**Half-glazed panelled front door, complete with its frame**

**Who needs it**
- Owners of older town houses who want daylight and fresh air in the hall without giving up security.

**What it must do**
- The glazed half opens for airing, and for cleaning both faces of the glass from indoors, while the door stays locked.
- With the glass open or broken, no gap passes a 110 mm ball, and a hand reaching in cannot unlock the door.
- Whatever protects the glazed half reads as ornament from the street.
- A broken pane can be replaced from indoors.

**Targets**
- Opens at least 90° into the hall, hung on the left seen from outside.
- Step at the threshold: 20 mm at most (access rules).
- Complete set: under 100 kg, for two fitters.
- Open door carries 800 N downward at its lock edge (EN 1192 class 3).
- Handle works with under 30 N and survives 200 N at its end.
- A 500 N pull anywhere on the outside of the glazed half frees nothing.
- Glass and fastenings hold in an 800 Pa gust; driving rain stays out.
- The seal still touches when the door bows 4 mm with the seasons.

**Must fit**
- Wall opening 1000 mm wide, 2220 mm above the finished floor; 12 mm outside render laps the frame's edges.
- A DIN 18252 profile cylinder, so that the owner can have it keyed like the other doors: 17 mm barrel, 10 mm web, 33 mm high.

**Business**
- 150 doors a year, made to order.
- Workshop cost aim: €1,600, bought parts included.
- The maker is a joinery firm with a small metal bench. It buys in casting, extrusion, laser cutting, forging, moulding, glass, plating, coating and ironmongery.

## Design

**What the opening leaves me**

The wall gives 1000 × 2220 mm. I make the frame 980 × 2207, which leaves 10 mm at each side and 13 above for packing. Inside it hangs a leaf of 900 × 2150 × 48, with 4 mm of gap at the jambs and head.

The load cases are 800 N down on the lock edge, 200 N on the handle, 500 N pulling on the glazed half, and an 800 Pa gust. The gust puts 0.9 × 2.15 × 800 = 1,550 N on the shut leaf, about half of it on the latch.

**Air in, people out**

Airing with the door locked settles the glazed half. Laminated glass resists a blow, but it protects nothing once it is open, so I need a fixed guard and a window that moves. A guard indoors, with a window opening outward, would stand between the hand and the window's fasteners. So the guard goes outside and the sash opens inward.

Plain upright bars are the obvious guard. A 9.5 mm square bar spanning 1,029 mm, pulled at mid-length with 500 N, sees 500 × 1029 / 4 = 129 N·m, or about 890 N/mm². That bends mild steel, so uprights would have to be about 15 mm square, and they look like a cell. Cutting one would also open a gap of about 200 mm.

I choose a diamond lattice of 9.5 mm square bar in two layers, welded at every crossing, so each bar is propped by its neighbours. Six diamonds each way put parallel bars 104.7 mm apart, which leaves 95 mm clear. One cut merges two diamonds, but the gap is still only 95 mm wide.

The border is 20.6 mm square tube with a 1.5 mm wall. Solid bar would add 8.9 kg to a set that I estimate at 80. Pulled at the middle of a side, between posts 1,029 mm apart, the tube alone sees 188 N/mm². Four posts hold the border 16 mm off the leaf, 5 mm clear of the window mouldings. Their M6 bolts go in from indoors. The lower post on the lock side is moved 55 mm inward, because its bolt would otherwise run through the lock.

An arm still passes a diamond, so the cylinder takes a key on both sides.

**A wide leaf that must not move**

A slab of joined oak boards 900 mm wide changes by about 1 % over a 4 % swing in moisture. That is 9 mm, against a 4 mm gap. A moulded composite skin would be stable, but it needs a mould that 150 doors a year at €1,600 can't carry. So the leaf is a frame of oak stiles and rails, whose width changes by under 2 mm, with panels floating in grooves.

The panels are 25 mm exterior plywood, routed from sheet. They have 2.5 mm of room at each edge and are painted before they go in. The deep bottom rail is two boards, 85 and 140 mm, with a 2 mm gap and a loose tongue between them. In one piece it would swell about 2 mm against its joints. A plinth covers the gap, screwed to the lower board only.

Tenons are 15.8 mm thick, a third of the leaf. The 800 N racks the leaf with 800 × 365 = 292 N·m. Shared by four rails, that is 73 N·m a joint and about 0.8 N/mm² in the glue of the smallest tenon. At the lock the case takes the tenon's place, so the rail has two tenons 60 mm long, one on each side of the case.

**Hanging and handling**

The leaf weighs about 65 kg. Two pairs of bought lift-off hinges, rated 120 kg a pair, carry it. With 800 N at the edge, the top hinge is pulled with (640 × 450 + 800 × 902) / 1680 = 600 N. With the leaf at 90° this prises the hinge off the jamb: the pull acts 35 mm from the plate's far edge and the screws only 12, so each of the three 5 mm screws sees 600 × 35 / 12 / 3 = 580 N. The pull also bends the hinge's pin, about 24 mm from its root, with 14.4 N·m. An 8 mm pin would see 286 N/mm², and its stainless steel yields at about 210, so the pins are 10 mm thick and see 147. At the countersinks a 3 mm plate would see about 230, so the plates are 4 mm and see about 130. That and the 580 N hold only if the pull spreads evenly: it enters above the fixed plate, so the plate's top and the uppermost screw take more than their share. The knuckles stand inside the inner face, so the leaf folds right back. The fitters fix the frame and hang the leaf afterwards.

The lock is a stock mortise type: 40 mm backset, 70 mm centres, 7 mm square spindle, 20 mm deadbolt throw. A knob would need a firm grip, so I use levers. A 25 N latch spring at the follower's 20 mm arm asks 25 × 20 / 103 = 5 N at the lever's end, before friction.

The grip's axis stands 60 mm out from the rose, which leaves about 19 mm of depth between it and the grille's front for fingers. At 45 mm only 4 would be left. The levers are turned from brass bar, since casting them would mean tooling. A pull of 200 N twists the spindle with 21 N·m, against its rating of 30. It bends the grip's 11 mm stem to 143 N/mm² at the ball, so the bar must be half-hard.

**A 20 mm step and a dry floor**

A sill with an upstand would seal best. But 10 mm of tread, 4 of gap and 12 of lap make 26 mm, over the limit. I use a smooth aluminium threshold 12 mm high that falls outward, with a wiper trailing on it from under the leaf.

Round the other three sides a lip seal 10 mm high when free sits in a 4 mm gap, so it can follow 6 mm of bow. At 5 N a metre it costs about 13 N at the latch. Rain on the leaf meets a drip cap above the plinth. What creeps round the sash falls into a gutter in the lock rail and leaves by two 8 mm holes behind the grille's border.

The sash shuts against the window moulding and holds four panes of 4 mm toughened glass. Beads nailed from indoors let a pane be changed. Two brass quarter-turn fasteners draw the sash in and serve as its pulls.

**Making and putting together**

At this volume the timber is moulded in lengths, sawn, routed and drilled. That asks for one section throughout each piece and mortises that can be bored first. The grille is square bar and tube, TIG-welded in a jig, then primed and powder coated, so the hollow border needs vents underneath. Lock, cylinder, hinges, seals, glass and screws are bought.

The foot rail, tongue, bottom rail and mullion go together first, then the panels and the lock rail, then the stiles with the top rail between them. After pegging come the mouldings, plinth, drip cap and paint. The roses, grille, lock, levers and finished sash follow. The frame is assembled last, and the leaf is hung in it.

**Check against the brief**

- Fits 1000 × 2220: met, 980 × 2207, with a 12 mm step in the frame for the render.
- Opening: met, hung on the left seen from outside. The hinges allow 180° for the leaf, less where a wall stops it, and 170° for the sash. That turns the glass's outer face to the room for cleaning, with the door still locked.
- Step: met, 12 mm.
- Mass: met by estimate, about 80 kg.
- 110 mm ball: met, 95 mm clear.
- Hand reaching in: met when the door is locked and the key is out. If it is only latched, an arm can reach the inner lever. With a hex key it can also reach the grille's bolts, and thread-locking compound only slows that. With the thumb turn that escape needs, this verdict will rest on the mesh behind the lattice, which isn't worked out yet.
- Ornament: met by the lattice; the mesh behind it is still to be judged from the street.
- Pane from indoors: met; the sealant has to be cut.
- 800 N: met by calculation for the glue, at about 0.8 N/mm² against the 4 that EN 204 asks of soaked D4 glue, and for the top hinge's pin, at 147 N/mm². Its screws see 580 N each and its plate about 130 N/mm² only with an even share, so both are to be tested. The load hangs twice as far out as the leaf's own weight, so together they pull like a leaf of 65 + 2 × 82 = 229 kg. Two pairs rated 50 kg each would fall far short of that. These are rated 120 a pair, on plates that fit the jamb, but the middle hinges take only about a tenth off the top one's pull, so the rating alone doesn't cover it. Their maker has still to pass them for 800 N at the edge of this leaf, and the hung leaf is to be tested.
- Handle: about 5 N plus friction to work, met by calculation. At 200 N the grip and spindle hold by calculation; the stop inside the bought lock is to be tested.
- 500 N pull: met by calculation for the border, 188 N/mm² at mid-side where its steel yields at 235, and for the bolts. Their worst case is a pull at the lower lock corner, 65 mm outside its post, which gives 544 N in one M6 bolt, or 27 N/mm². The middle of the lattice is to be tested.
- Gust: met by calculation for the glass, at about 2 N/mm², and for the sash fasteners, at about 140 N each, which bends the tongue to about 110 N/mm², so its brass sheet must be half-hard too. The latch takes about 775 N, and the bought lock has no rating for that, so it is to be tested.
- Rain: not met yet, and to be tested. With one latch at mid-height, the stile alone would let the top corner lean about 7 mm in a full gust, more than the lip follows. The rails stiffen it, but 4 mm of bow leaves the lip only 2 mm, so a three-point lock whose hooks draw the top and foot against the seal must replace the single latch; spring latches there would miss their strikes on a bowed leaf. Lifting the lever to throw the hooks has to be checked against the 30 N at the handle.
- 4 mm bow: met, 6 mm.
- Cylinder: met. The escutcheons are cut 0.2 mm clear all round the 17 × 10 × 33 mm profile.
- €1,600: not costed. That has to be done before release, with the thumb turn, mesh, sash stay and three-point lock included. Plain steel sections, plywood panels, turned levers and a bought lock serve it.

I accept some weak spots, but not the two that can hurt someone. Behind the lock mortise only 14.5 mm of wood remains to the panel groove, and about 9 at the drill points. I would like 25, but a wider stile would narrow the glass and panels. The twin tenons bridge only the mortise's upper 90 mm; the 60 mm below the lock rail have to be proved when the hung leaf is tested with 800 N. The sash has no stay, so a draught can slam it. It needs a friction stay to spare fingers, which may end its swing short of 170°. Single glass and a threshold without a thermal break will be cold and may run with condensation; whether the energy rules where the doors are sold allow them is still to be asked. And because the inside needs a key, the household must keep one within reach for escape. In a fire that is too much to trust to, so the cylinder must get a thumb turn inside, and the lattice a steel mesh behind it that stops a hand; its openings and wire have to be worked out, for the 500 N pull too, and it costs some light and air. The model that follows has neither this nor the sash stay and the three-point lock, and all three hold up its release.

design.py (build123d, millimetres) builds the pieces and their assembly, and ends with product, the parts list, where each made piece names the folder of its shop programs. Its other words: bodies: what moves as one, the first standing still; joins: how the copies of a body hold; joints: a tree, each at 0 in the pose drawn; after: joints that move first; holds_by: the pair that keeps a setting, or hand, or load; stops: copies that meet at the end of a range; followers: pushed along until they touch; springs: their two ends; order: each copy with the way it comes from, and how far; show: about six seconds of the product at work; stands: false if it is held, hung or bolted down; mounted: what a wall, door or bench holds; pushed: stays until it is moved on; bends: pressed aside as the other moves; carries: the load of its use; yearly: how many are made in a year; spec: the ratings, loads, sizes and flows of such a product. Part 1 of 2:

FILE: design.py
"""Half-glazed oak front door in its frame, with an opening sash behind a welded diamond grille."""
from math import atan2, cos, degrees, radians, sin, sqrt, tan

from build123d import *


INCH = 25.4
FIT = 0.2  # play in glued timber joints

# Leaf: its outer face is y = 0, and it opens inward, toward +y
LEAF_W, LEAF_H = 900, 2150
LEAF_T = 48
LEAF_FOOT, GAP = 17, 4
LEAF_TOP = LEAF_FOOT + LEAF_H
STILE, MULLION_W = 85, 88
BOTTOM_RAIL, LOCK_RAIL, TOP_RAIL = 140, 96, 85
FOOT_RAIL, RAIL_GAP = 85, 2  # behind the plinth the bottom rail is two boards on a loose tongue, so that they can swell
GROOVE_W, GROOVE_D = 16, 12  # panel groove; the tenons are as thick
FOOT_TENONS, BOTTOM_TENONS, LOCK_TENONS, TOP_TENONS = [(25, 73)], [(33, 107)], [(12, 80)], [(15, 60)]
TWIN_T, TWIN_L = 8, 60  # at the lock, the rail has twin tenons, one on each side of the case
TWIN_PEG_IN, TWIN_PEG_Z = 18, (26, 72)
GUTTER_L, GUTTER_D, GUTTER_R = 690, 6, 25  # in the lock rail, under the sash
WEEP_D, WEEP_X = 8, (-250, 250)  # they fall at 45 degrees and come out behind the grille's border
RELIEF_R = 5  # at the root of each tenon
LEAD_W, LEAD_D = 12, 1  # bevel on the leading edge
PEG, PEG_IN = (8, 40), 30
OPEN_X = LEAF_W / 2 - STILE
PANEL_H = 770
BOTTOM_RAIL_Z = LEAF_FOOT + FOOT_RAIL + RAIL_GAP
PANEL_FOOT = BOTTOM_RAIL_Z + BOTTOM_RAIL
LOCK_RAIL_Z, TOP_RAIL_Z = PANEL_FOOT + PANEL_H, LEAF_TOP - TOP_RAIL
WINDOW_W, WINDOW_H = 2 * OPEN_X, TOP_RAIL_Z - LOCK_RAIL_Z - LOCK_RAIL
WINDOW_Z = TOP_RAIL_Z - WINDOW_H / 2
MID_Y = LEAF_T / 2

# Panels and mouldings
PANEL_W = OPEN_X - MULLION_W / 2
PANEL_X, PANEL_Z = OPEN_X - PANEL_W / 2, PANEL_FOOT + PANEL_H / 2
PANEL_T, PANEL_ROOM, PANEL_PLAY = 25, 2.5, 0.5  # the panels go in painted
BED = 2  # sealant on the panels and on both faces of the glass
FIELD_MARGIN, FIELD_BEVEL = 37, 5
SPACER, SPACER_AT = (25, 12, 3), (100, 250)
MOULD_W, MOULD_LAP, MOULD_BACK = 35, 16, 12
MOULDING = [(0, 0), (0, -4), (3, -4), (3, -11, 6), (17, -11, 6), (17, -4), (20, -4), (20, 4, 7), (MOULD_W, 4, 6),
            (MOULD_W, MOULD_BACK), (MOULD_LAP, MOULD_BACK), (MOULD_LAP, 0)]
PLINTH_L, PLINTH_H, PLINTH_T = 784, 102, 20
DRIP_L, DRIP_OUT, DRIP_H = 804, 30, 41
DRIP = [(DRIP_OUT, 0, 3), (DRIP_OUT, 12, 6), (17, 16, 5), (15, 31, 6), (5, 33, 3.5), (5, DRIP_H, 2)]
THROAT_AT, THROAT = 24, 3  # groove under the drip's nose
TRIM_SCREW, TRIM_SCREW_X, PLINTH_SCREW_Z, DRIP_SCREW_Z = (4, 65), (-280, 0, 280), 50, 12

# Frame
STOP, FRAME_FRONT, FRAME_FACE = 16, -36, 33
FRAME_W, PLASTER_STEP = 52, 12  # the flange lies behind the plaster
OGEE = 7
SEAL_GAP, SEAL_W, SEAL_FREE = 4, 15.5, 10  # the lip follows the leaf for 6 mm and presses with about 5 N a metre
LIP_ROOT, LIP_TIP, LIP_FOLD, LIP_PRESS = 1, 0.7, 2.6, 0.3
KERF_W, KERF_D, FIN_OVER = 3, 6, 0.2  # a plain saw kerf in the rebate's corner takes the seal's finned foot
FRAME_X, FRAME_Z = LEAF_W / 2 + GAP - STOP, LEAF_TOP + GAP - STOP  # the clear opening
FRAME_L = 2 * (FRAME_X + FRAME_W)
JAMB_MID = (STOP + FRAME_W) / 2
FRAME_DOWEL, FRAME_DOWEL_Y = (10, 50), (0, 30)
ANCHOR_Z, ANCHOR_D = (450, 1200, 1800), 8  # for the wall fixings
SILL_H, SILL_MID, SILL_TOE, SILL_FRONT = 12, 10, 5, -42  # the tread falls outward all the way
SILL_BASE, SILL_WALL, SILL_PLAY, SILL_CORNER_R = 3, 2.5, 1, 2.5
SILL_STEP = SILL_PLAY - SEAL_GAP
SILL_SCREW, SILL_SCREW_Y = (4, 30), (12, 36)
SWEEP_W, SWEEP_T, SWEEP_FREE, SWEEP_Y = 16, 1.5, 9.5, 3  # the wiper under the leaf
SWEEP_NAIL, SWEEP_NAILS, SWEEP_PITCH, SWEEP_NAIL_Y = (1.6, 20, 3.8), 7, 140, 11

# Sash
SASH_GAP, SASH_FLAT, RIB, BAR_CORE = 4, 37, 14, 14
SASH_Y, RIB_BACK = MOULD_BACK, 26  # it shuts against the window's moulding
SASH_MID = (SASH_Y + LEAF_T) / 2
SASH_W, SASH_H = WINDOW_W - 2 * SASH_GAP, WINDOW_H - 2 * SASH_GAP
LIGHT_W, LIGHT_H = (SASH_W - BAR_CORE) / 2 - SASH_FLAT, (SASH_H - BAR_CORE) / 2 - SASH_FLAT
OVOLO = [(0, SASH_Y), (0, SASH_Y + 3), (RIB, SASH_Y + 4, 8), (RIB, RIB_BACK), (0, RIB_BACK), (0, LEAF_T)]
BRIDLE, MITRE_PLAY = 10, 0.3
BAR_DOWEL, CROSS_DOWEL = (6, 30), (6, 40)
GLASS_T, GLASS_ROOM, BEAD_R = 4, 3, 6
GLASS_Y = RIB_BACK + BED
BLOCK, BLOCK_AT = (40, 6, GLASS_ROOM), 100  # setting blocks
NAIL_D, NAIL_L, NAIL_HEAD, NAIL_Y = 1.4, 25, 2.1, 39
SASH_SEAL_Y, SASH_SEAL_W, SASH_SEAL_FREE = 34, 12, 8  # round the sash's edge, inboard of the gutter

# Two casement fasteners on the sash, whose handles also pull it open
CATCH_T, CATCH_W, CATCH_TONGUE, CATCH_R = 3.04, 20, 35, 5
CRANK_AT, CRANK_H, CRANK_ANGLE, CRANK_R, HANDLE_L = 24, 22, 45, 3, 90
RAMP_H, RAMP_ANGLE, RAMP_FROM = 1.5, 7, 18  # the tongue's ramp runs under the keeper and presses the sash shut
CATCH_X, CATCH_UP = (SASH_W - SASH_FLAT) / 2, (-280, 280)
CATCH_Z = [WINDOW_Z + up for up in CATCH_UP]
CATCH_SCREW, STOP_PIN, STOP_PIN_IN = (4, 35), (4, 24), 19
WAVE_OD, WAVE_ID, WAVE_T, WAVE_H = 16, 10.2, 0.2, 0.8  # 1.23 high when free, it presses with 30 N
BUSH_D, BUSH_BASE_D, BUSH_BASE_T, CAP_D, CAP_T, CAP_CHAMFER = 10, 22, 2, 20, 3, 1
BUSH_H = BUSH_BASE_T + CATCH_T + WAVE_H
KEEPER_X, KEEPER_W, KEEPER_L, KEEPER_H = OPEN_X + 3, INCH, 40, 3 / 8 * INCH
KEEPER_LAP, KEEPER_R, KEEPER_SCREW, KEEPER_SCREW_AT = 11, 3.5, (4, 35), (18, 11)

# Hinges: length, width, leaf, knuckle, pin, screws from the pin, screws from the joint, screw
DOOR_HINGE = (140, 70, 4, 18, 10, 23, (11, 35, 59), (5, 35))
SASH_HINGE = (80, 54, 2, 10, 6, 19.5, (10, 30), (3.5, 20))
DOOR_HINGE_Z, SASH_HINGE_UP = (260, 820, 1380, 1940), (-330, 330)
DOOR_PIN_X, SASH_PIN_X = -(LEAF_W + GAP) / 2, -OPEN_X + SASH_GAP / 2
HINGE_RING = 1

# Grille: the lattice's nodes lie on the centre lines of the border
GRILLE_W, GRILLE_H, CELLS = 814, 1050, 6
TUBE, BAR = 13 / 16 * INCH, 3 / 8 * INCH
TUBE_WALL, TUBE_R, DRAIN_D, DRAIN_X = 1.5, 0.7, 6, (-280, 280)
NODE_X, NODE_Z = (GRILLE_W - TUBE) / 2, (GRILLE_H - TUBE) / 2
SLOPE = atan2(NODE_Z, NODE_X)
FOOT_L, FOOT_W, FOOT_T = 45, 20, 3.04
POST_D, POST_H, GRILLE_BOLT, WASHER_T = 15, 13, (6, 60), 2
FOOT_HOLE, BOLT_HOLE, WASHER_D = 6.6, 10, 22  # the leaf's holes let each post stray 2 mm any way
GRILLE_Y = -FOOT_T - POST_H - TUBE / 2
POST_INSET = 55  # the post by the lever stands clear of the lock
POSTS = [(-NODE_X, WINDOW_Z + NODE_Z, 90), (NODE_X, WINDOW_Z + NODE_Z, 90),
         (-NODE_X, WINDOW_Z - NODE_Z, 90), (NODE_X - POST_INSET, WINDOW_Z - NODE_Z, 0)]

# Mortise lock: 40 backset, 70 centres, 7 square spindle; heights are from the spindle
BACKSET, CENTRES, SQUARE, SPINDLE_Z = 40, 70, 7, 1061
LOCK_X = LEAF_W / 2 - BACKSET
CASE_BACK, CASE_TOP, CASE_FOOT, CASE_T, CASE_WALL = -18, 42, -106, 14, 1.9
CASE_MID = (CASE_TOP + CASE_FOOT) / 2
FOREND_W, FOREND_L, FOREND_T, FOREND_SCREW = 18, 210, 3, (4, 25)
FOREND_SCREW_Z = (CASE_MID - 92, CASE_MID + 92)
LOCK_MORTISE = (GROOVE_W, CASE_TOP - CASE_FOOT + 2, BACKSET - CASE_BACK + 0.5)
BOLT_T, LATCH_Z, LATCH_H, LATCH_OUT, LATCH_BACK = 10, 30, 20, 11, 33
BOLT_Z, BOLT_H, THROW = -46, 30, 20
ARM_R, ARM_W, ARM_TIP, LEVER_TURN = 20, 4, 6, 33
SPRING_D, SPRING_WIRE, SPRING_L, SPRING_Z = 8, 0.8, 30, 34
CAM_R, CAM_W, CAM_HUB, CAM_GAP = 15, 3, 14, 10
# Euro profile cylinder to DIN 18252: 17 barrel, 10 web, 33 high, M5 screw 19 below the plug
EURO_D, EURO_WEB, EURO_H, EURO_SCREW_Z, EURO_L, PLUG_D = 17, 10, 33, -19, 60, 13
CYLINDER_Z = SPINDLE_Z - CENTRES
SHIELD_W, SHIELD_L, SHIELD_T, SHIELD_Z, SHIELD_R = 30, 50, 4, -10.5, 2
SHIELD_SCREW, SHIELD_SCREW_Z, BOSS_D, BOSS_H, BOSS_BORE, BOSS_THREAD = (4, 50), -30, 8, 8, 10, 8
STRIKE_T, STRIKE_Y, STRIKE_Z, STRIKE_R = 3.04, (12, 36), (-116, 96), 4
STRIKE_SCREW, STRIKE_PILOT, STRIKE_SCREW_Z = (4, 30), (3.2, 31), (-107, -90, 70, 87)
LIP_W, LIP_Y, LIP_L, LIP_ANGLE, LIP_R = 40, 53, 16, 35, 3.2
KEEP_MORTISE, KEEP_Z = (16, 110, 20), -10
RECESS_BORE, RECESS_BORE_L, LIP_BORE = 24, 144, 11.5  # they rough out the strike's recess, clear of its screws

# Lever furniture
ROSE_D, ROSE_T, ROSE_R = 26, 4, 2
ROSE_HOLE, ROSE_SPIGOT, JOURNAL_D, JOURNAL_L = 16, 14, 12.5, 12
JOURNAL_PLAY = 0.7  # it lets the levers follow the lock as the stile swells and shrinks
COLLAR_D, COLLAR_L, NECK_D, BALL_D = 18, 9, 13, 18
BALL_AT = 60  # leaves the fingers 20 between grip and grille
SOCKET_D, SPINDLE_L, LEVER_PIN, LEVER_PIN_AT = 24, 80, (3, 16), 4.5
CHIP_ROOM = 10  # drilled on below the broached square
GRIP_L, GRIP_D, STEM_D, GRIP_BEADS, BEAD_PITCH, GRIP_VALLEY_D = 103, 17, 11, (48, 57.5, 67), 9.5, 13
STEM_TIGHT, ROSE_TIGHT = 0.03, 0.08  # the stem is pressed right through the ball, the knurled rose into the stile
STEM_KNURL_L = 12  # a fine straight knurl on the stem, inside the ball
END_PLAY = 0.5

X, Y, Z = Vector(1, 0, 0), Vector(0, 1, 0), Vector(0, 0, 1)
ON = (Align.CENTER, Align.CENTER, Align.MIN)
UNDER = (Align.CENTER, Align.CENTER, Align.MAX)
BOTH = (-1, 1)
SECTION = Plane(origin=(0, 0, 0), x_dir=Z, z_dir=-X)  # (u, y) sections of pieces that run along x


def outline(corners):
    """A face from (u, v) corners; a third number rounds that corner."""
    with BuildSketch() as sketch:
        Polygon(*[c[:2] for c in corners], align=None)
        for u, v, radius in (c for c in corners if len(c) == 3):
            fillet(sketch.vertices().sort_by_distance((u, v, 0))[0], radius)
    return sketch.sketch


def mirrored(half):
    return half + [(-u, *rest) for u, *rest in reversed(half)]


def block(xs, ys, zs, mode=Mode.ADD):
    """A box between two values of x, of y and of z."""
    with Locations((sum(xs) / 2, sum(ys) / 2, sum(zs) / 2)):
        Box(*[abs(b - a) for a, b in (xs, ys, zs)], mode=mode)


def about(middle, size):
    return middle - size / 2, middle + size / 2


def drill(holes, points=False):
    """Each hole: mouth, direction, diameter, depth and, if it has one, the countersink's diameter."""
    for at, along, d, depth, *sink in holes:
        with Locations(Plane(origin=at, z_dir=along)):
            Cylinder(d / 2, depth, align=ON, mode=Mode.SUBTRACT)
            if points:
                with Locations((0, 0, depth)):
                    Cone(d / 2, 0, 0.3 * d, align=ON, mode=Mode.SUBTRACT)
            if sink:
                Cone(sink[0] / 2, d / 2, (sink[0] - d) / 2, align=ON, mode=Mode.SUBTRACT)


def pilot(at, along, screw, through=0):
    """Pilot hole for a wood screw that has already passed so much of another piece."""
    return at, along, round(0.7 * screw[0], 1), screw[1] - through + 1


def chain_holes(mortise):
    """The row of holes that is bored before a mortise is squared; they leave chip room under a blind one."""
    (x, y, z), along, width, length, depth = mortise
    count = int(length / width) // 2 * 2 + 1
    pitch = (length - width) / (count - 1)
    return [((x, y, z + (i - count // 2) * pitch), along, width, depth + 0.5) for i in range(count)]


def chop(mortises):
    """Each mortise: mouth, direction, width, length, depth."""
    for (x, y, z), along, width, length, depth in mortises:
        block((x, x + along.X * depth), about(y, width), about(z, length), Mode.SUBTRACT)


def length_of(section, length, mitred=()):
    """A moulded length along x; mitres at the ends -1 and 1 shorten it toward +z."""
    with BuildPart() as piece:
        with BuildSketch(SECTION):
            add(section)
        extrude(amount=length / 2, both=True)
        for end in mitred:
            split(bisect_by=Plane(origin=(end * length / 2, 0, 0), z_dir=(end, 0, 1)), keep=Keep.BOTTOM)
    return piece.part


# ---------------------------------------------------------------- frame
# The jambs and stiles are longer than the router's table: their mortises are bored and squared,
# as are the recesses for the strike and the lock's forend, and the hinges lie on their faces
FRAME_EDGE = [(0, -SEAL_GAP), (0, FRAME_FRONT + OGEE, 3), (OGEE, FRAME_FRONT + OGEE, 3.5), (OGEE, FRAME_FRONT)]


def frame_section(side=1):
    corners = FRAME_EDGE + [(FRAME_FACE, FRAME_FRONT), (FRAME_FACE, FRAME_FRONT + PLASTER_STEP),
                            (FRAME_W, FRAME_FRONT + PLASTER_STEP), (FRAME_W, LEAF_T), (STOP, LEAF_T),
                            (STOP, KERF_W - SEAL_GAP), (STOP + KERF_D, KERF_W - SEAL_GAP), (STOP + KERF_D, -SEAL_GAP)]
    return outline([(side * u, *rest) for u, *rest in corners])


def hinge_holes(hinge, pin_x, z, leaf):
    """Pilots for one leaf of a hinge: -1 is the fixed leaf, below the joint, 1 the moving one."""
    thick, out, ups, screw = hinge[2], *hinge[5:]
    return [pilot((pin_x + leaf * out, LEAF_T, z + leaf * up), -Y, screw, thick) for up in ups]


def jamb_mortises(side):
    return [((STOP, MID_Y, SPINDLE_Z + KEEP_Z), X, *KEEP_MORTISE)] if side > 0 else []


LIP_AT = (STOP, (STRIKE_Y[1] + LEAF_T) / 2, SPINDLE_Z + LATCH_Z)
STRIKE_RECESSES = [((STOP, MID_Y, SPINDLE_Z + sum(STRIKE_Z) / 2), X, *[b - a + 2 * FIT for a, b in (STRIKE_Y, STRIKE_Z)], STRIKE_T),
                   (LIP_AT, X, LEAF_T - STRIKE_Y[1] + FIT, LIP_W + 2 * FIT, STRIKE_T)]


def jamb_holes(side):
    holes = [((side * JAMB_MID, y, FRAME_Z + STOP), -Z, FRAME_DOWEL[0], FRAME_DOWEL[1] / 2 + 1) for y in FRAME_DOWEL_Y]
    holes += [pilot((side * JAMB_MID, y, SILL_BASE), Z, SILL_SCREW, SILL_BASE) for y in SILL_SCREW_Y]
    holes += [((side * STOP, MID_Y, z), side * X, ANCHOR_D, FRAME_W - STOP, 2 * ANCHOR_D) for z in ANCHOR_Z]
    if side < 0:
        return holes + [h for z in DOOR_HINGE_Z for h in hinge_holes(DOOR_HINGE, DOOR_PIN_X + FRAME_X, z, -1)]
    holes += [((STOP, MID_Y, SPINDLE_Z + z), X, *STRIKE_PILOT) for z in STRIKE_SCREW_Z]
    roughing = [((STOP, MID_Y, SPINDLE_Z + KEEP_Z), X, RECESS_BORE, RECESS_BORE_L, STRIKE_T), (LIP_AT, X, LIP_BORE, LIP_W, STRIKE_T)]
    return holes + [h for row in jamb_mortises(side) + roughing for h in chain_holes(row)]


def jamb(side):
    """x = 0 is the edge of the clear opening, z = 0 the floor."""
    with BuildPart() as piece:
        with BuildSketch(Plane.XY.offset(SILL_BASE)):
            add(frame_section(side))
        extrude(amount=FRAME_Z + STOP - SILL_BASE, dir=Z)
        chop(jamb_mortises(side) + (STRIKE_RECESSES if side > 0 else []))
        drill(jamb_holes(side), points=True)
    return piece.part


def make_hinge_jamb():
    return jamb(-1)


def make_lock_jamb():
    return jamb(1)


HEAD_HOLES = [((side * (FRAME_X + JAMB_MID), y, STOP), Z, FRAME_DOWEL[0], FRAME_DOWEL[1] / 2 + 1)
              for side in (-1, 1) for y in FRAME_DOWEL_Y]
COPE = [(FRAME_X - FIT + u, *rest) for u, *rest in FRAME_EDGE]


def make_head():
    """It runs through over the jambs, and its stop is scribed to their moulded edges."""
    with BuildPart() as head:
        add(length_of(frame_section(), FRAME_L))
        with BuildSketch():
            add(outline(COPE + [(FRAME_L / 2, FRAME_FRONT), (FRAME_L / 2, -SEAL_GAP)]))
            mirror(about=Plane.YZ)
        extrude(amount=STOP, dir=Z, mode=Mode.SUBTRACT)
        drill(HEAD_HOLES)
    return head.part


def tread(y):
    return SILL_MID + (SILL_H - SILL_MID) * (y - SILL_STEP) / (LEAF_T - SILL_STEP)


def threshold_section():
    """(z, y): a hollow tread and an apron, smooth underfoot."""
    # No thermal break
    web = about((SILL_STEP + LEAF_T) / 2, SILL_WALL)
    with BuildSketch() as section:
        add(outline([(0, LEAF_T), (SILL_H, LEAF_T, 3), (SILL_MID, SILL_STEP), (SILL_TOE, SILL_FRONT, 2), (0, SILL_FRONT),
                     (0, SILL_FRONT + SILL_WALL), (SILL_TOE - 2.2, SILL_FRONT + SILL_WALL), (SILL_MID - SILL_WALL, SILL_STEP),
                     (0, SILL_STEP)]))
        for a, b in ((SILL_STEP + SILL_WALL, web[0]), (web[1], LEAF_T - SILL_WALL)):
            add(outline([(SILL_BASE, a, 0.5), (tread(a) - SILL_WALL, a, 0.5), (tread(b) - SILL_WALL, b, 0.5), (SILL_BASE, b, 0.5)]),
                mode=Mode.SUBTRACT)
    return section.sketch


SILL_HOLES = [((side * (FRAME_X + JAMB_MID), y, 0), Z, SILL_SCREW[0] + 0.5, SILL_BASE, 2 * SILL_SCREW[0])
              for side in (-1, 1) for y in SILL_SCREW_Y]
SILL_SHOULDER = FRAME_X + STOP - FIT
SILL_NOTCH = [(FRAME_X - SILL_PLAY, SILL_FRONT), (FRAME_X - SILL_PLAY, SILL_STEP, SILL_CORNER_R), (FRAME_L / 2, SILL_STEP)]

def make_threshold():
    """Its ends are cut down to the base plate, on which the jambs stand."""
    with BuildPart() as sill:
        add(length_of(threshold_section(), FRAME_L))
        with BuildSketch():
            add(outline(SILL_NOTCH + [(FRAME_L / 2, SILL_FRONT)]))
            mirror(about=Plane.YZ)
        extrude(amount=SILL_H, dir=Z, mode=Mode.SUBTRACT)
        for side in (-1, 1):
            block((side * SILL_SHOULDER, side * FRAME_L / 2), (SILL_FRONT, LEAF_T), (SILL_BASE, SILL_H), Mode.SUBTRACT)
        drill(SILL_HOLES)
    return sill.part


# The seals are stock EPDM lip profiles, 60 Shore A, cut from the roll, and drawn bent as they sit with door and sash shut
def folded_lip(width, gap, free):
    """(along, up) corners of a flat base, and of a lip that is folded back over it; let go, it rises at 45 degrees."""
    top = gap + LIP_PRESS
    tip = width - sqrt(2 * (free - LIP_FOLD) ** 2 - (top - LIP_FOLD) ** 2)
    return [(0, 0), (width, 0, LIP_ROOT), (width, LIP_FOLD, LIP_ROOT), (tip, top), (tip, top - LIP_TIP),
            (width - LIP_ROOT, LIP_FOLD - LIP_ROOT, 0.2), (width - LIP_ROOT, LIP_ROOT, 0.2), (0, LIP_ROOT)]

def seal_section():
    """u = 0 is the floor of the kerf; the fold lies toward the weather, so that the hinge stile strokes the lip down."""
    def fins(face, out):
        return [c for u in (1, 3) for c in ((u, face), (u + 1, face + out), (u + 1.5, face + out), (u + 1.5, face))]

    body = [(KERF_D + u, *rest) for u, *rest in folded_lip(SEAL_W, SEAL_GAP, SEAL_FREE)]
    low, high, reach = 0.5, KERF_W - 0.5, 0.5 + FIN_OVER
    return outline(body[:-1] + [(KERF_D + 1, LIP_ROOT), (KERF_D + 1, high), *fins(high, reach)[::-1], (0, high), (0, low),
                                *fins(low, -reach), (KERF_D, low)])


def sash_seal_section():
    """A self-adhesive base on the side of the window opening, u = 0; the lip opens toward the weather."""
    return outline([(up, SASH_SEAL_Y + along, *rest) for along, up, *rest in folded_lip(SASH_SEAL_W, SASH_GAP, SASH_SEAL_FREE)])


def sweep_section():
    """(z, y) under the leaf: a flat base, and a fin that trails on the threshold."""
    tip = tread(SWEEP_W / 2) - LIP_PRESS - LEAF_FOOT
    trail = SWEEP_Y + sqrt((SWEEP_FREE - SWEEP_T) ** 2 - (tip + SWEEP_T) ** 2)
    return outline([(0, 0), (0, SWEEP_W), (-SWEEP_T, SWEEP_W), (-SWEEP_T, SWEEP_Y + 1.4 * LIP_ROOT), (tip, trail + 1.4 * LIP_TIP),
                    (tip, trail), (-SWEEP_T, SWEEP_Y), (-SWEEP_T, 0)])


SEAL_X, SEAL_Z = FRAME_X + STOP + KERF_D, FRAME_Z + STOP + KERF_D
JAMB_SEAL_L, HEAD_SEAL_L = SEAL_Z - SILL_MID, 2 * SEAL_X


def make_hinge_jamb_seal():
    return length_of(seal_section(), JAMB_SEAL_L, mitred=[-1])


def make_lock_jamb_seal():
    return length_of(seal_section(), JAMB_SEAL_L, mitred=[1])


def make_head_seal():
    return length_of(seal_section(), HEAD_SEAL_L, mitred=BOTH)


def make_threshold_seal():
    return length_of(sweep_section(), LEAF_W)


def make_sash_side_seal():
    return length_of(sash_seal_section(), WINDOW_H, mitred=BOTH)


def make_sash_end_seal():
    return length_of(sash_seal_section(), WINDOW_W, mitred=BOTH)


# ---------------------------------------------------------------- leaf
GROOVE_Y, TENON_Y = about(MID_Y, GROOVE_W), about(MID_Y, GROOVE_W - FIT)
TWIN_Y, TWIN_SLOT_Y = about(MID_Y, GROOVE_W + 2 * TWIN_T - FIT), about(MID_Y, GROOVE_W + FIT)
RAILS = [(LEAF_FOOT, FOOT_TENONS), (BOTTOM_RAIL_Z, BOTTOM_TENONS), (LOCK_RAIL_Z, LOCK_TENONS), (TOP_RAIL_Z, TOP_TENONS)]
TWIN_MID = [MID_Y + side * (GROOVE_W + TWIN_T) / 2 for side in BOTH]
PEGS = [(side * (LEAF_W / 2 - PEG_IN), z + (a + b) / 2) for side in BOTH for z, tenons in RAILS
        for a, b in tenons if (side, z) != (1, LOCK_RAIL_Z)] + [(OPEN_X + TWIN_PEG_IN, LOCK_RAIL_Z + z) for z in TWIN_PEG_Z]
CROSS_HOLES = ([(x, z, PEG[0], PEG[1] + 1) for x, z in PEGS] + [(x, z, BOLT_HOLE, LEAF_T) for x, z, _ in POSTS]
               + [(LOCK_X, SPINDLE_Z, ROSE_HOLE, LEAF_T)])
KEEPER_SCREWS = [(KEEPER_X + KEEPER_SCREW_AT[0], z + side * KEEPER_SCREW_AT[1]) for z in CATCH_Z for side in BOTH]


def stile_section(side):
    # The panel groove is moulded right through; beside the sash a glued slip fills it
    edge = [(0, LEAD_W), (LEAD_D, 0)] if side > 0 else [(0, 0)]
    corners = edge + [(STILE, 0), (STILE, GROOVE_Y[0]), (STILE - GROOVE_D, GROOVE_Y[0]), (STILE - GROOVE_D, GROOVE_Y[1]),
                      (STILE, GROOVE_Y[1]), (STILE, LEAF_T), (0, LEAF_T)]
    return outline([(-side * u, y) for u, y in corners])


def stile_mortises(side):
    """Tenon mortises go right through, but for the twin ones beside the lock."""
    mortises = [((-side * (STILE - GROOVE_D), MID_Y, z + (a + b) / 2), side * X, GROOVE_W, b - a + FIT, STILE - GROOVE_D)
                for z, tenons in RAILS for a, b in tenons if (side, z) != (1, LOCK_RAIL_Z)]
    if side > 0:
        mortises += [((-STILE, y, LOCK_RAIL_Z + LOCK_RAIL / 2), X, TWIN_T, LOCK_RAIL + FIT, TWIN_L + FIT) for y in TWIN_MID]
        mortises += [((0, MID_Y, SPINDLE_Z + CASE_MID), -X, *LOCK_MORTISE)]
    return mortises


FOREND_RECESS = ((0, MID_Y, SPINDLE_Z + CASE_MID), -X, FOREND_W + FIT, FOREND_L + FIT, FOREND_T)


def stile_holes(side):
    edge = side * LEAF_W / 2
    holes = [h for mortise in stile_mortises(side) for h in chain_holes(mortise)]
    holes += [((x - edge, LEAF_T, z), -Y, d, depth) for x, z, d, depth in CROSS_HOLES if side * x > OPEN_X]
    if side < 0:
        holes += [h for z in DOOR_HINGE_Z for h in hinge_holes(DOOR_HINGE, DOOR_PIN_X - edge, z, 1)]
        return holes + [h for up in SASH_HINGE_UP for h in hinge_holes(SASH_HINGE, SASH_PIN_X - edge, WINDOW_Z + up, -1)]
    holes += [((-BACKSET, 0, CYLINDER_Z), Y, EURO_D + 1, LEAF_T)]
    holes += [((-BACKSET, 0, CYLINDER_Z + EURO_SCREW_Z + up), Y, EURO_WEB + 4, LEAF_T) for up in (8, 0, -9)]
    holes += [pilot((0, MID_Y, SPINDLE_Z + z), -X, FOREND_SCREW) for z in FOREND_SCREW_Z] + [(*FOREND_RECESS[:2], FOREND_W, FOREND_T)]
    return holes + [pilot((x - edge, LEAF_T, z), -Y, KEEPER_SCREW, KEEPER_H) for x, z in KEEPER_SCREWS]


def stile(side):
    """x = 0 is the leaf's edge, z = 0 the floor."""
    with BuildPart() as piece:
        with BuildSketch(Plane.XY.offset(LEAF_FOOT)):
            add(stile_section(side))
        extrude(amount=LEAF_H, dir=Z)
        chop(stile_mortises(side) + ([FOREND_RECESS] if side > 0 else []))
        drill(stile_holes(side), points=True)
    return piece.part


def make_hinge_stile():
    return stile(-1)


def make_lock_stile():
    return stile(1)


# Rails: length between shoulders, width, grooved edges, tenons, their length at each end
FOOT = (WINDOW_W, FOOT_RAIL, (False, True), FOOT_TENONS, (STILE, STILE))
BOTTOM = (WINDOW_W, BOTTOM_RAIL, (True, True), BOTTOM_TENONS, (STILE, STILE))
MIDDLE = (WINDOW_W, LOCK_RAIL, (True, False), LOCK_TENONS, (STILE, TWIN_L))
TOP = (WINDOW_W, TOP_RAIL, (False, False), TOP_TENONS, (STILE, STILE))
MULLION = (PANEL_H, MULLION_W, (True, True), [], (GROOVE_D - FIT, GROOVE_D - FIT))
LOOSE_TONGUE = (WINDOW_W + 2 * (GROOVE_D - FIT), GROOVE_W - FIT, 2 * GROOVE_D)
GROOVE_SLIP = (WINDOW_H - FIT, GROOVE_W - FIT, GROOVE_D - FIT)
TRIM_HOLES = [(x, LEAF_FOOT + z, TRIM_SCREW[0] + 0.5, LEAF_T, 2 * TRIM_SCREW[0])
              for x in TRIM_SCREW_X for z in (PLINTH_SCREW_Z, PLINTH_H + DRIP_SCREW_Z)]


def rail_holes(foot, width):
    return [((x, LEAF_T, z - foot), -Y, *size) for x, z, *size in CROSS_HOLES + TRIM_HOLES if foot < z < foot + width]


FOOT_HOLES, BOTTOM_HOLES = rail_holes(LEAF_FOOT, FOOT_RAIL), rail_holes(BOTTOM_RAIL_Z, BOTTOM_RAIL)
MIDDLE_HOLES, TOP_HOLES = rail_holes(LOCK_RAIL_Z, LOCK_RAIL), rail_holes(TOP_RAIL_Z, TOP_RAIL)


def rail(length, width, grooved, tenons, reach, holes=(), twin=False):
    """Haunches fill the stiles' grooves. z = 0 is the lower edge; twin tenons lie at +x."""
    low, high = GROOVE_D * grooved[0], width - GROOVE_D * grooved[1]
    haunch = length / 2 + GROOVE_D - FIT
    with BuildPart() as piece:
        block(about(0, length), (0, LEAF_T), (0, width))
        block((-haunch, haunch), TENON_Y, (0, width))
        for side, tenon in zip([-1] if twin else BOTH, reach):
            for a, b in tenons:
                block((side * haunch, side * (length / 2 + tenon)), TENON_Y, (a, b))
                for z in [a - RELIEF_R] * (a > low) + [b + RELIEF_R] * (b < high):
                    drill([((side * haunch, 0, z), Y, 2 * RELIEF_R, LEAF_T)])
        if twin:
            block((length / 2, length / 2 + reach[1]), TWIN_Y, (0, width))
            block((haunch, length), TWIN_SLOT_Y, (0, width), Mode.SUBTRACT)
        for edge, floor in ((0, low), (width, high)):
            if edge != floor:
                block(about(0, LEAF_W), GROOVE_Y, (edge, floor), Mode.SUBTRACT)
        drill(holes)
    return piece.part


def make_foot_rail():
    return rail(*FOOT, FOOT_HOLES)


def make_loose_tongue():
    with BuildPart() as tongue:
        Box(*LOOSE_TONGUE)
    return tongue.part


def make_bottom_rail():
    return rail(*BOTTOM, BOTTOM_HOLES)


WEEPS = [((x, -WEEP_D, LOCK_RAIL - GUTTER_D - MID_Y - WEEP_D), (Y + Z).normalized(), WEEP_D, 50) for x in WEEP_X]


def make_lock_rail():
    """Rain that creeps round the sash falls into its gutter, and runs out of the weep holes."""
    with BuildPart() as piece:
        add(rail(*MIDDLE, MIDDLE_HOLES, twin=True))
        with BuildSketch(Plane.XZ.offset(-MID_Y)):
            with Locations((0, LOCK_RAIL - GUTTER_D + GUTTER_R)):
                SlotCenterToCenter(GUTTER_L, 2 * GUTTER_R)
        extrude(amount=GROOVE_W / 2, both=True, mode=Mode.SUBTRACT)
        drill(WEEPS)
    return piece.part


def make_groove_slip():
    return pad(GROOVE_SLIP)


def make_top_rail():
    return rail(*TOP, TOP_HOLES)


def make_mullion():
    return rail(*MULLION)


TONGUE, (TONGUE_Y, PANEL_BACK) = GROOVE_D - PANEL_ROOM, about(MID_Y, GROOVE_W - PANEL_PLAY)
PANEL_SIZE = (PANEL_W + 2 * TONGUE, PANEL_H + 2 * TONGUE)
MARGIN_SIZE = (PANEL_W - 2 * PANEL_ROOM, PANEL_H - 2 * PANEL_ROOM)
FIELD_SIZE = (PANEL_W - 2 * FIELD_MARGIN, PANEL_H - 2 * FIELD_MARGIN)
FIELD_Y, MARGIN_Y = PANEL_BACK - PANEL_T, MOULD_BACK + BED


def make_panel():
    with BuildPart() as panel:
        for (w, h), front in ((PANEL_SIZE, TONGUE_Y), (MARGIN_SIZE, MARGIN_Y), (FIELD_SIZE, FIELD_Y)):
            block(about(0, w), (front, PANEL_BACK), about(0, h))
        chamfer(panel.faces().sort_by(Axis.Y)[0].edges(), FIELD_BEVEL)
    return panel.part


def make_panel_side_moulding():
    return length_of(outline(MOULDING), PANEL_H + 2 * MOULD_LAP, mitred=BOTH)


def make_panel_end_moulding():
    return length_of(outline(MOULDING), PANEL_W + 2 * MOULD_LAP, mitred=BOTH)


def make_window_side_moulding():
    return length_of(outline(MOULDING), WINDOW_H + 2 * MOULD_LAP, mitred=BOTH)


def make_window_end_moulding():
    return length_of(outline(MOULDING), WINDOW_W + 2 * MOULD_LAP, mitred=BOTH)


PLINTH_HOLES = [pilot((x, 0, PLINTH_SCREW_Z), -Y, TRIM_SCREW, LEAF_T + 1) for x in TRIM_SCREW_X]
DRIP_HOLES = [pilot((x, 0, DRIP_SCREW_Z), -Y, TRIM_SCREW, LEAF_T) for x in TRIM_SCREW_X]


def make_plinth():
    with BuildPart() as plinth:
        block(about(0, PLINTH_L), (-PLINTH_T, 0), (0, PLINTH_H))
        drill(PLINTH_HOLES)
    return plinth.part


def drip_section(throat=True):
    with BuildSketch() as section:
        add(outline([(z, -out, *r) for out, z, *r in [(0, 0), *DRIP, (0, DRIP_H)]]))
        if throat:
            with Locations((0, -THROAT_AT)):
                SlotOverall(2 * THROAT, THROAT, mode=Mode.SUBTRACT)
    return section.sketch


def make_drip_cap():
    """The moulding returns round both ends."""
    corner = DRIP_L / 2 - DRIP_OUT
    with BuildPart() as cap:
        with BuildLine() as path:
            Polyline((-corner, DRIP_OUT), (-corner, 0), (corner, 0), (corner, DRIP_OUT))
        sweep(Pos(-corner, DRIP_OUT) * Rot(0, 0, -90) * SECTION.location * drip_section(throat=False), path.line, transition=Transition.RIGHT)
        split(bisect_by=Plane.XZ)
        with BuildSketch(SECTION):
            with Locations((0, -THROAT_AT)):
                SlotOverall(2 * THROAT, THROAT)
        extrude(amount=DRIP_L, both=True, mode=Mode.SUBTRACT)
        drill(DRIP_HOLES)
    return cap.part


# ---------------------------------------------------------------- sash
BRIDLE_Y = about(SASH_MID, BRIDLE)
UPRIGHT_L = SASH_H - 2 * SASH_FLAT
BAR_NOTCH = about(0, BAR_CORE + 2 * MITRE_PLAY)


def sash_section():
    return outline(OVOLO + [(-SASH_FLAT, LEAF_T), (-SASH_FLAT, SASH_Y)])


def bar_section():
    return outline(mirrored([(BAR_CORE / 2 + u, *rest) for u, *rest in OVOLO]))


def end_notches(length, back):
    return [(-length / 2 - RIB, back - length / 2), (length / 2 - back, length / 2 + RIB)]


STILE_NOTCHES = end_notches(SASH_H, SASH_FLAT + MITRE_PLAY) + [BAR_NOTCH]
RAIL_NOTCHES = end_notches(SASH_W, SASH_FLAT) + [BAR_NOTCH]
UPRIGHT_NOTCHES = end_notches(UPRIGHT_L, 0) + [BAR_NOTCH]
CROSS_NOTCHES = end_notches(LIGHT_W, 0)
SASH_HOLES = [((0, SASH_MID, 0), -Z, BAR_DOWEL[0], BAR_DOWEL[1] / 2 + 1)]
SASH_HINGE_HOLES = SASH_HOLES + [((-z, y, x), *rest) for up in SASH_HINGE_UP for (x, y, z), *rest
                                 in hinge_holes(SASH_HINGE, SASH_PIN_X + SASH_W / 2 - SASH_FLAT, up, 1)]
STOP_PIN_AT = (-CATCH_W / 2 - 2, (CATCH_W + STOP_PIN[0]) / 2)  # beside and above the pivot: the open handle meets it
SASH_CATCH_HOLES = SASH_HOLES + [hole for up in CATCH_UP for hole in (
    pilot((up, LEAF_T, -SASH_FLAT / 2), -Y, CATCH_SCREW, BUSH_H + CAP_T),
    ((up + STOP_PIN_AT[1], LEAF_T, -SASH_FLAT / 2 - STOP_PIN_AT[0]), -Y, STOP_PIN[0], STOP_PIN_IN))]


def bar_holes(length):
    return [((end * length / 2, SASH_MID, 0), -end * X, BAR_DOWEL[0], BAR_DOWEL[1] / 2 + 1) for end in (-1, 1)]


UPRIGHT_HOLES = bar_holes(UPRIGHT_L) + [((0, SASH_MID, BAR_CORE / 2), -Z, CROSS_DOWEL[0], BAR_CORE)]


def mitre_ribs(notches, core=0):
    """The moulded rib is cut away and mitred where another member meets it."""
    for a, b in notches:
        for side in (1, -1) if core else (1,):
            floor, mouth = side * core / 2, side * (core / 2 + RIB)
            cut = Plane.XZ * outline([(a, floor), (b, floor), (b + RIB, mouth), (a - RIB, mouth)])
            extrude(cut, amount=LEAF_T, dir=Y, mode=Mode.SUBTRACT)


def sash_stile(holes):
    with BuildPart() as piece:
        add(length_of(sash_section(), SASH_H))
        mitre_ribs(STILE_NOTCHES)
        for end in (-1, 1):
            block((end * SASH_H / 2, end * (SASH_H / 2 - SASH_FLAT - FIT)), BRIDLE_Y, (-SASH_FLAT, RIB), Mode.SUBTRACT)
        drill(holes)
    return piece.part


def make_sash_hinge_stile():
    return sash_stile(SASH_HINGE_HOLES)


def make_sash_catch_stile():
    return sash_stile(SASH_CATCH_HOLES)


def make_sash_rail():
    tenon = about(SASH_MID, BRIDLE - FIT)
    with BuildPart() as piece:
        add(length_of(sash_section(), SASH_W))
        mitre_ribs(RAIL_NOTCHES)
        for end in (-1, 1):
            for cheek in ((SASH_Y, tenon[0]), (tenon[1], LEAF_T)):
                block((end * SASH_W / 2, end * (SASH_W / 2 - SASH_FLAT)), cheek, (-SASH_FLAT, RIB), Mode.SUBTRACT)
        drill(SASH_HOLES)
    return piece.part


def make_upright_bar():
    with BuildPart() as bar:
        add(length_of(bar_section(), UPRIGHT_L))
        mitre_ribs(UPRIGHT_NOTCHES, BAR_CORE)
        drill(UPRIGHT_HOLES)
    return bar.part


def make_cross_bar():
    with BuildPart() as bar:
        add(length_of(bar_section(), LIGHT_W))
        mitre_ribs(CROSS_NOTCHES, BAR_CORE)
        drill(bar_holes(LIGHT_W))
    return bar.part


def bead_section():
    face = GLASS_Y + GLASS_T + BED
    return outline([(0, face), (RIB, face), (RIB, LEAF_T, BEAD_R), (0, LEAF_T)])


def make_side_bead():
    return length_of(bead_section(), LIGHT_H, mitred=BOTH)

def make_end_bead():
    return length_of(bead_section(), LIGHT_W, mitred=BOTH)


CATCH_HOLE, BUSH_BORE = BUSH_D + 0.3, CATCH_SCREW[0] + 0.5


def make_catch():
    """A tongue along x with a ramp on its leading edge, and a cranked handle along y."""
    half, angle = CATCH_W / 2, radians(CRANK_ANGLE)
    top, lean = CRANK_AT + CRANK_H / tan(angle), CATCH_T * tan(angle / 2)
    with BuildPart() as catch:
        with BuildSketch(Plane.YZ):
            add(outline([(-half, 0), (CRANK_AT, 0, CRANK_R + CATCH_T), (top, CRANK_H, CRANK_R), (HANDLE_L, CRANK_H),
                         (HANDLE_L, CRANK_H + CATCH_T), (top - lean, CRANK_H + CATCH_T, CRANK_R + CATCH_T),
                         (CRANK_AT - lean, CATCH_T, CRANK_R), (-half, CATCH_T)]))
        extrude(amount=CATCH_TONGUE, both=True)
        with BuildSketch():
            add(outline(catch_outline(HANDLE_L)))
        extrude(amount=2 * CRANK_H, dir=Z, mode=Mode.INTERSECT)
        with BuildSketch(Plane.YZ.offset(RAMP_FROM)):
            Polygon((-half, CATCH_T - RAMP_H), (RAMP_H / tan(radians(RAMP_ANGLE)) - half, CATCH_T), (-half, CATCH_T), align=None)
        extrude(amount=CATCH_TONGUE, mode=Mode.SUBTRACT)
        drill([((0, 0, 0), Z, CATCH_HOLE, CATCH_T)])
    return catch.part

def catch_outline(handle):
    half = CATCH_W / 2
    return [(-half, -half, half), (-half, handle, half - 1), (half, handle, half - 1), (half, half, CRANK_R),
            (CATCH_TONGUE, half, CATCH_R), (CATCH_TONGUE, -half, CATCH_R)]


def make_catch_bush():
    """The catch turns on its flange, clear of the paint; its height sets the wave washer's squeeze."""
    with BuildPart() as bush:
        Cylinder(BUSH_BASE_D / 2, BUSH_BASE_T, align=ON)
        Cylinder(BUSH_D / 2, BUSH_H, align=ON)
        drill([((0, 0, 0), Z, BUSH_BORE, BUSH_H)])
    return bush.part


def make_catch_cap():
    with BuildPart() as cap:
        Cylinder(CAP_D / 2, CAP_T, align=ON)
        chamfer(cap.edges().sort_by(Axis.Z)[-1], CAP_CHAMFER)
        drill([((0, 0, CAP_T), -Z, BUSH_BORE, CAP_T, 2 * CATCH_SCREW[0])])
    return cap.part


KEEPER_HOLES = [((KEEPER_SCREW_AT[0], side * KEEPER_SCREW_AT[1], KEEPER_H), -Z, KEEPER_SCREW[0] + 0.5, KEEPER_H, 2 * KEEPER_SCREW[0])
                for side in BOTH]
KEEPER_REBATE = [(KEEPER_LAP, KEEPER_L / 2 + 1), (KEEPER_LAP, -CATCH_W / 2, KEEPER_R), (-1, -CATCH_W / 2)]


def make_keeper():
    """The tongue swings into a rebate in its underside, whose end stops it."""
    with BuildPart() as keeper:
        block((0, KEEPER_W), about(0, KEEPER_L), (0, KEEPER_H))
        with BuildSketch():
            add(outline(KEEPER_REBATE + [(-1, KEEPER_L / 2 + 1)]))
        extrude(amount=BUSH_BASE_T + CATCH_T, dir=Z, mode=Mode.SUBTRACT)
        drill(KEEPER_HOLES)
    return keeper.part


# ---------------------------------------------------------------- grille
DRAINS = [((x, 0, 0), Z, DRAIN_D, TUBE_WALL + 1) for x in DRAIN_X]


def border(length, holes=()):
    with BuildSketch() as section:
        with Locations((TUBE / 2, 0)):
            RectangleRounded(TUBE, TUBE, TUBE_R)
            Rectangle(TUBE - 2 * TUBE_WALL, TUBE - 2 * TUBE_WALL, mode=Mode.SUBTRACT)
    with BuildPart() as tube:
        add(length_of(section.sketch, length, mitred=BOTH))
        drill(holes)
    return tube.part


def make_grille_side():
    return border(GRILLE_H)


def make_grille_end():
    return border(GRILLE_W)


def make_grille_sill():
    """The holes in its underside vent and drain the whole border."""
    return border(GRILLE_W, DRAINS)


def first_node(cells):
    return -NODE_X, NODE_Z - 2 * NODE_Z * cells / CELLS


def diagonal_ends(cells, offset):
    """Where a line this far beside a diagonal's axis meets the border, measured from its first node."""
    x, z = first_node(cells)
    x, z = x - offset * sin(SLOPE), z + offset * cos(SLOPE)
    a, b = NODE_X - TUBE / 2, NODE_Z - TUBE / 2
    return max((-a - x) / cos(SLOPE), (-b - z) / sin(SLOPE)), min((a - x) / cos(SLOPE), (b - z) / sin(SLOPE))


def make_diagonal(cells):
    """A square bar that crosses so many diamonds."""
    low, high = diagonal_ends(cells, -BAR / 2), diagonal_ends(cells, BAR / 2)
    with BuildPart() as bar:
        with BuildSketch():
            Polygon((low[0], -BAR / 2), (low[1], -BAR / 2), (high[1], BAR / 2), (high[0], BAR / 2), align=None)
        extrude(amount=BAR / 2, both=True)
    return bar.part


def make_grille_post():
    with BuildPart() as post:
        Cylinder(POST_D / 2, POST_H, align=ON)
        drill([((0, 0, 0), Z, GRILLE_BOLT[0], POST_H)])
    return post.part


def make_grille_foot():
    with BuildPart() as foot:
        with BuildSketch():
            SlotOverall(FOOT_L, FOOT_W)
            Circle(FOOT_HOLE / 2, mode=Mode.SUBTRACT)
        extrude(amount=FOOT_T)
    return foot.part


# ---------------------------------------------------------------- furniture
def turned(corners):
    """A solid of revolution about z from (radius, z) corners."""
    with BuildPart() as piece:
        with BuildSketch(Plane.XZ):
            add(outline(corners))
        revolve(axis=Axis.Z)
    return piece.part


SPIGOT_R, STEM_R, JOURNAL_R = (ROSE_HOLE + ROSE_TIGHT) / 2, (STEM_D + STEM_TIGHT) / 2, (JOURNAL_D - JOURNAL_PLAY) / 2
ROSE = [(JOURNAL_D / 2, ROSE_T), (ROSE_D / 2, ROSE_T, ROSE_R), (ROSE_D / 2, 0), (SPIGOT_R, 0),
        (SPIGOT_R, 1 - ROSE_SPIGOT), (SPIGOT_R - 0.5, -ROSE_SPIGOT), (JOURNAL_D / 2, -ROSE_SPIGOT)]
BALL_TOP = BALL_AT + BALL_D / 2
NECK = [(0, BALL_TOP), (BALL_D / 2, BALL_TOP, 8.5), (BALL_D / 2, BALL_AT - 4, 8), (NECK_D / 2, BALL_AT - 9, 6),
        (NECK_D / 2, COLLAR_L + 2.5, 3), (COLLAR_D / 2, COLLAR_L, 1), (COLLAR_D / 2, 0), (JOURNAL_R, 0),
        (JOURNAL_R, -JOURNAL_L), (0, -JOURNAL_L)]
SOCKET = SQUARE + 0.1
SOCKET_BORE = ((0, 0, -JOURNAL_L), Z, SOCKET, SOCKET_D + CHIP_ROOM)
STEM_BORE = ((-BALL_D / 2, 0, BALL_AT), X, STEM_D, BALL_D)
PIN_BORE = ((0, -COLLAR_D / 2, LEVER_PIN_AT), Y, LEVER_PIN[0], COLLAR_D)
GRIP = [(0, GRIP_L), (GRIP_D / 2, GRIP_L, 7), (GRIP_D / 2, GRIP_BEADS[-1] + BEAD_PITCH, 5),
        *[c for z in reversed(GRIP_BEADS) for c in ((GRIP_VALLEY_D / 2, z + BEAD_PITCH / 2, 1.6), (GRIP_D / 2 + 0.4, z, 4))],
        (GRIP_VALLEY_D / 2, GRIP_BEADS[0] - BEAD_PITCH / 2, 6), (STEM_R, BALL_D, 30),
        (STEM_R, 2 - BALL_D / 2), (2.5, -BALL_D / 2, 5), (0, -BALL_D / 2)]


def make_rose():
    return turned(ROSE)


def make_lever_neck():
    """Its socket takes the 7 mm square spindle; z = 0 is the shoulder."""
    with BuildPart() as neck:
        add(turned(NECK))
        block(about(0, SOCKET), about(0, SOCKET), (-JOURNAL_L, SOCKET_D - JOURNAL_L), Mode.SUBTRACT)
        drill([SOCKET_BORE, STEM_BORE, PIN_BORE])
    return neck.part


def make_lever_grip():
    return turned(GRIP)


def euro_profile(play=0):
    with BuildSketch() as profile:
        Circle(EURO_D / 2 + play)
        drop = EURO_H - (EURO_D + EURO_WEB) / 2
        with Locations((0, -drop / 2)):
            SlotCenterToCenter(drop, EURO_WEB + 2 * play, rotation=90)
    return profile.sketch


def shield_outline():
    with BuildSketch() as shield:
        with Locations((0, SHIELD_Z)):
            SlotOverall(SHIELD_L, SHIELD_W, rotation=90)
    return shield.sketch


def escutcheon():
    with BuildPart() as plate:
        extrude(shield_outline(), amount=SHIELD_T)
        fillet(plate.edges().group_by(Axis.Z)[-1], SHIELD_R)
        extrude(euro_profile(FIT), amount=SHIELD_T, mode=Mode.SUBTRACT)
    return plate.part


def make_outer_escutcheon():
    """A blind M4 boss on its back takes the screw from inside."""
    with BuildPart() as plate:
        add(escutcheon())
        with Locations((0, SHIELD_SCREW_Z, 0)):
            Cylinder(BOSS_D / 2, BOSS_H, align=UNDER)
        drill([((0, SHIELD_SCREW_Z, -BOSS_H), Z, SHIELD_SCREW[0], BOSS_THREAD), ((0, SHIELD_SCREW_Z, -BOSS_H), Z, 3.3, BOSS_BORE)])
    return plate.part


SHIELD_HOLE = [((0, SHIELD_SCREW_Z, SHIELD_T), -Z, 4.5, SHIELD_T)]


def make_inner_escutcheon():
    with BuildPart() as plate:
        add(escutcheon())
        drill(SHIELD_HOLE)
    return plate.part


STRIKE_HOLES = [((z, MID_Y, STRIKE_T), -Z, STRIKE_SCREW[0] + 0.4, STRIKE_T, 2 * STRIKE_SCREW[0]) for z in STRIKE_SCREW_Z]
STRIKE_WINDOWS = [(about(LATCH_Z, LATCH_H + 4), (MID_Y - 7, MID_Y + BOLT_T / 2 + 0.1)),
                  (about(BOLT_Z, BOLT_H + 4), about(MID_Y, BOLT_T + 4))]


def make_strike():
    """x runs up the jamb from the spindle's height; z = 0 lies in the recess, and the lip turns away from the leaf."""
    lip = radians(LIP_ANGLE)
    tip = Vector(-LIP_L * sin(lip), LIP_Y + LIP_L * cos(lip))
    with BuildPart() as strike:
        with BuildSketch():
            with Locations((sum(STRIKE_Z) / 2, sum(STRIKE_Y) / 2)):
                RectangleRounded(STRIKE_Z[1] - STRIKE_Z[0], STRIKE_Y[1] - STRIKE_Y[0], STRIKE_R)
        extrude(amount=STRIKE_T)
        with BuildSketch(SECTION.offset(-LATCH_Z)):
            add(outline([(0, STRIKE_Y[1]), (0, LIP_Y, LIP_R), (tip.X, tip.Y),
                         (tip.X + STRIKE_T * cos(lip), tip.Y + STRIKE_T * sin(lip)),
                         (STRIKE_T, LIP_Y + STRIKE_T * tan(lip / 2), LIP_R + STRIKE_T), (STRIKE_T, STRIKE_Y[1])]))
        extrude(amount=LIP_W / 2, both=True)
        fillet(strike.edges().filter_by(lambda e: abs(e.length - STRIKE_T) < 1e-3).group_by(Axis.Y)[-1], STRIKE_R)
        for xs, ys in STRIKE_WINDOWS:
            block(xs, ys, (0, STRIKE_T), Mode.SUBTRACT)
        drill(STRIKE_HOLES)
    return strike.part


# ---------------------------------------------------------------- bought parts
ROOM_Y = about(0, CASE_T - 2 * CASE_WALL)
LUG_X = ARM_R * sin(radians(LEVER_TURN / 2)) - ARM_TIP / 2
SPRING_SEAT = LATCH_BACK - SPRING_L
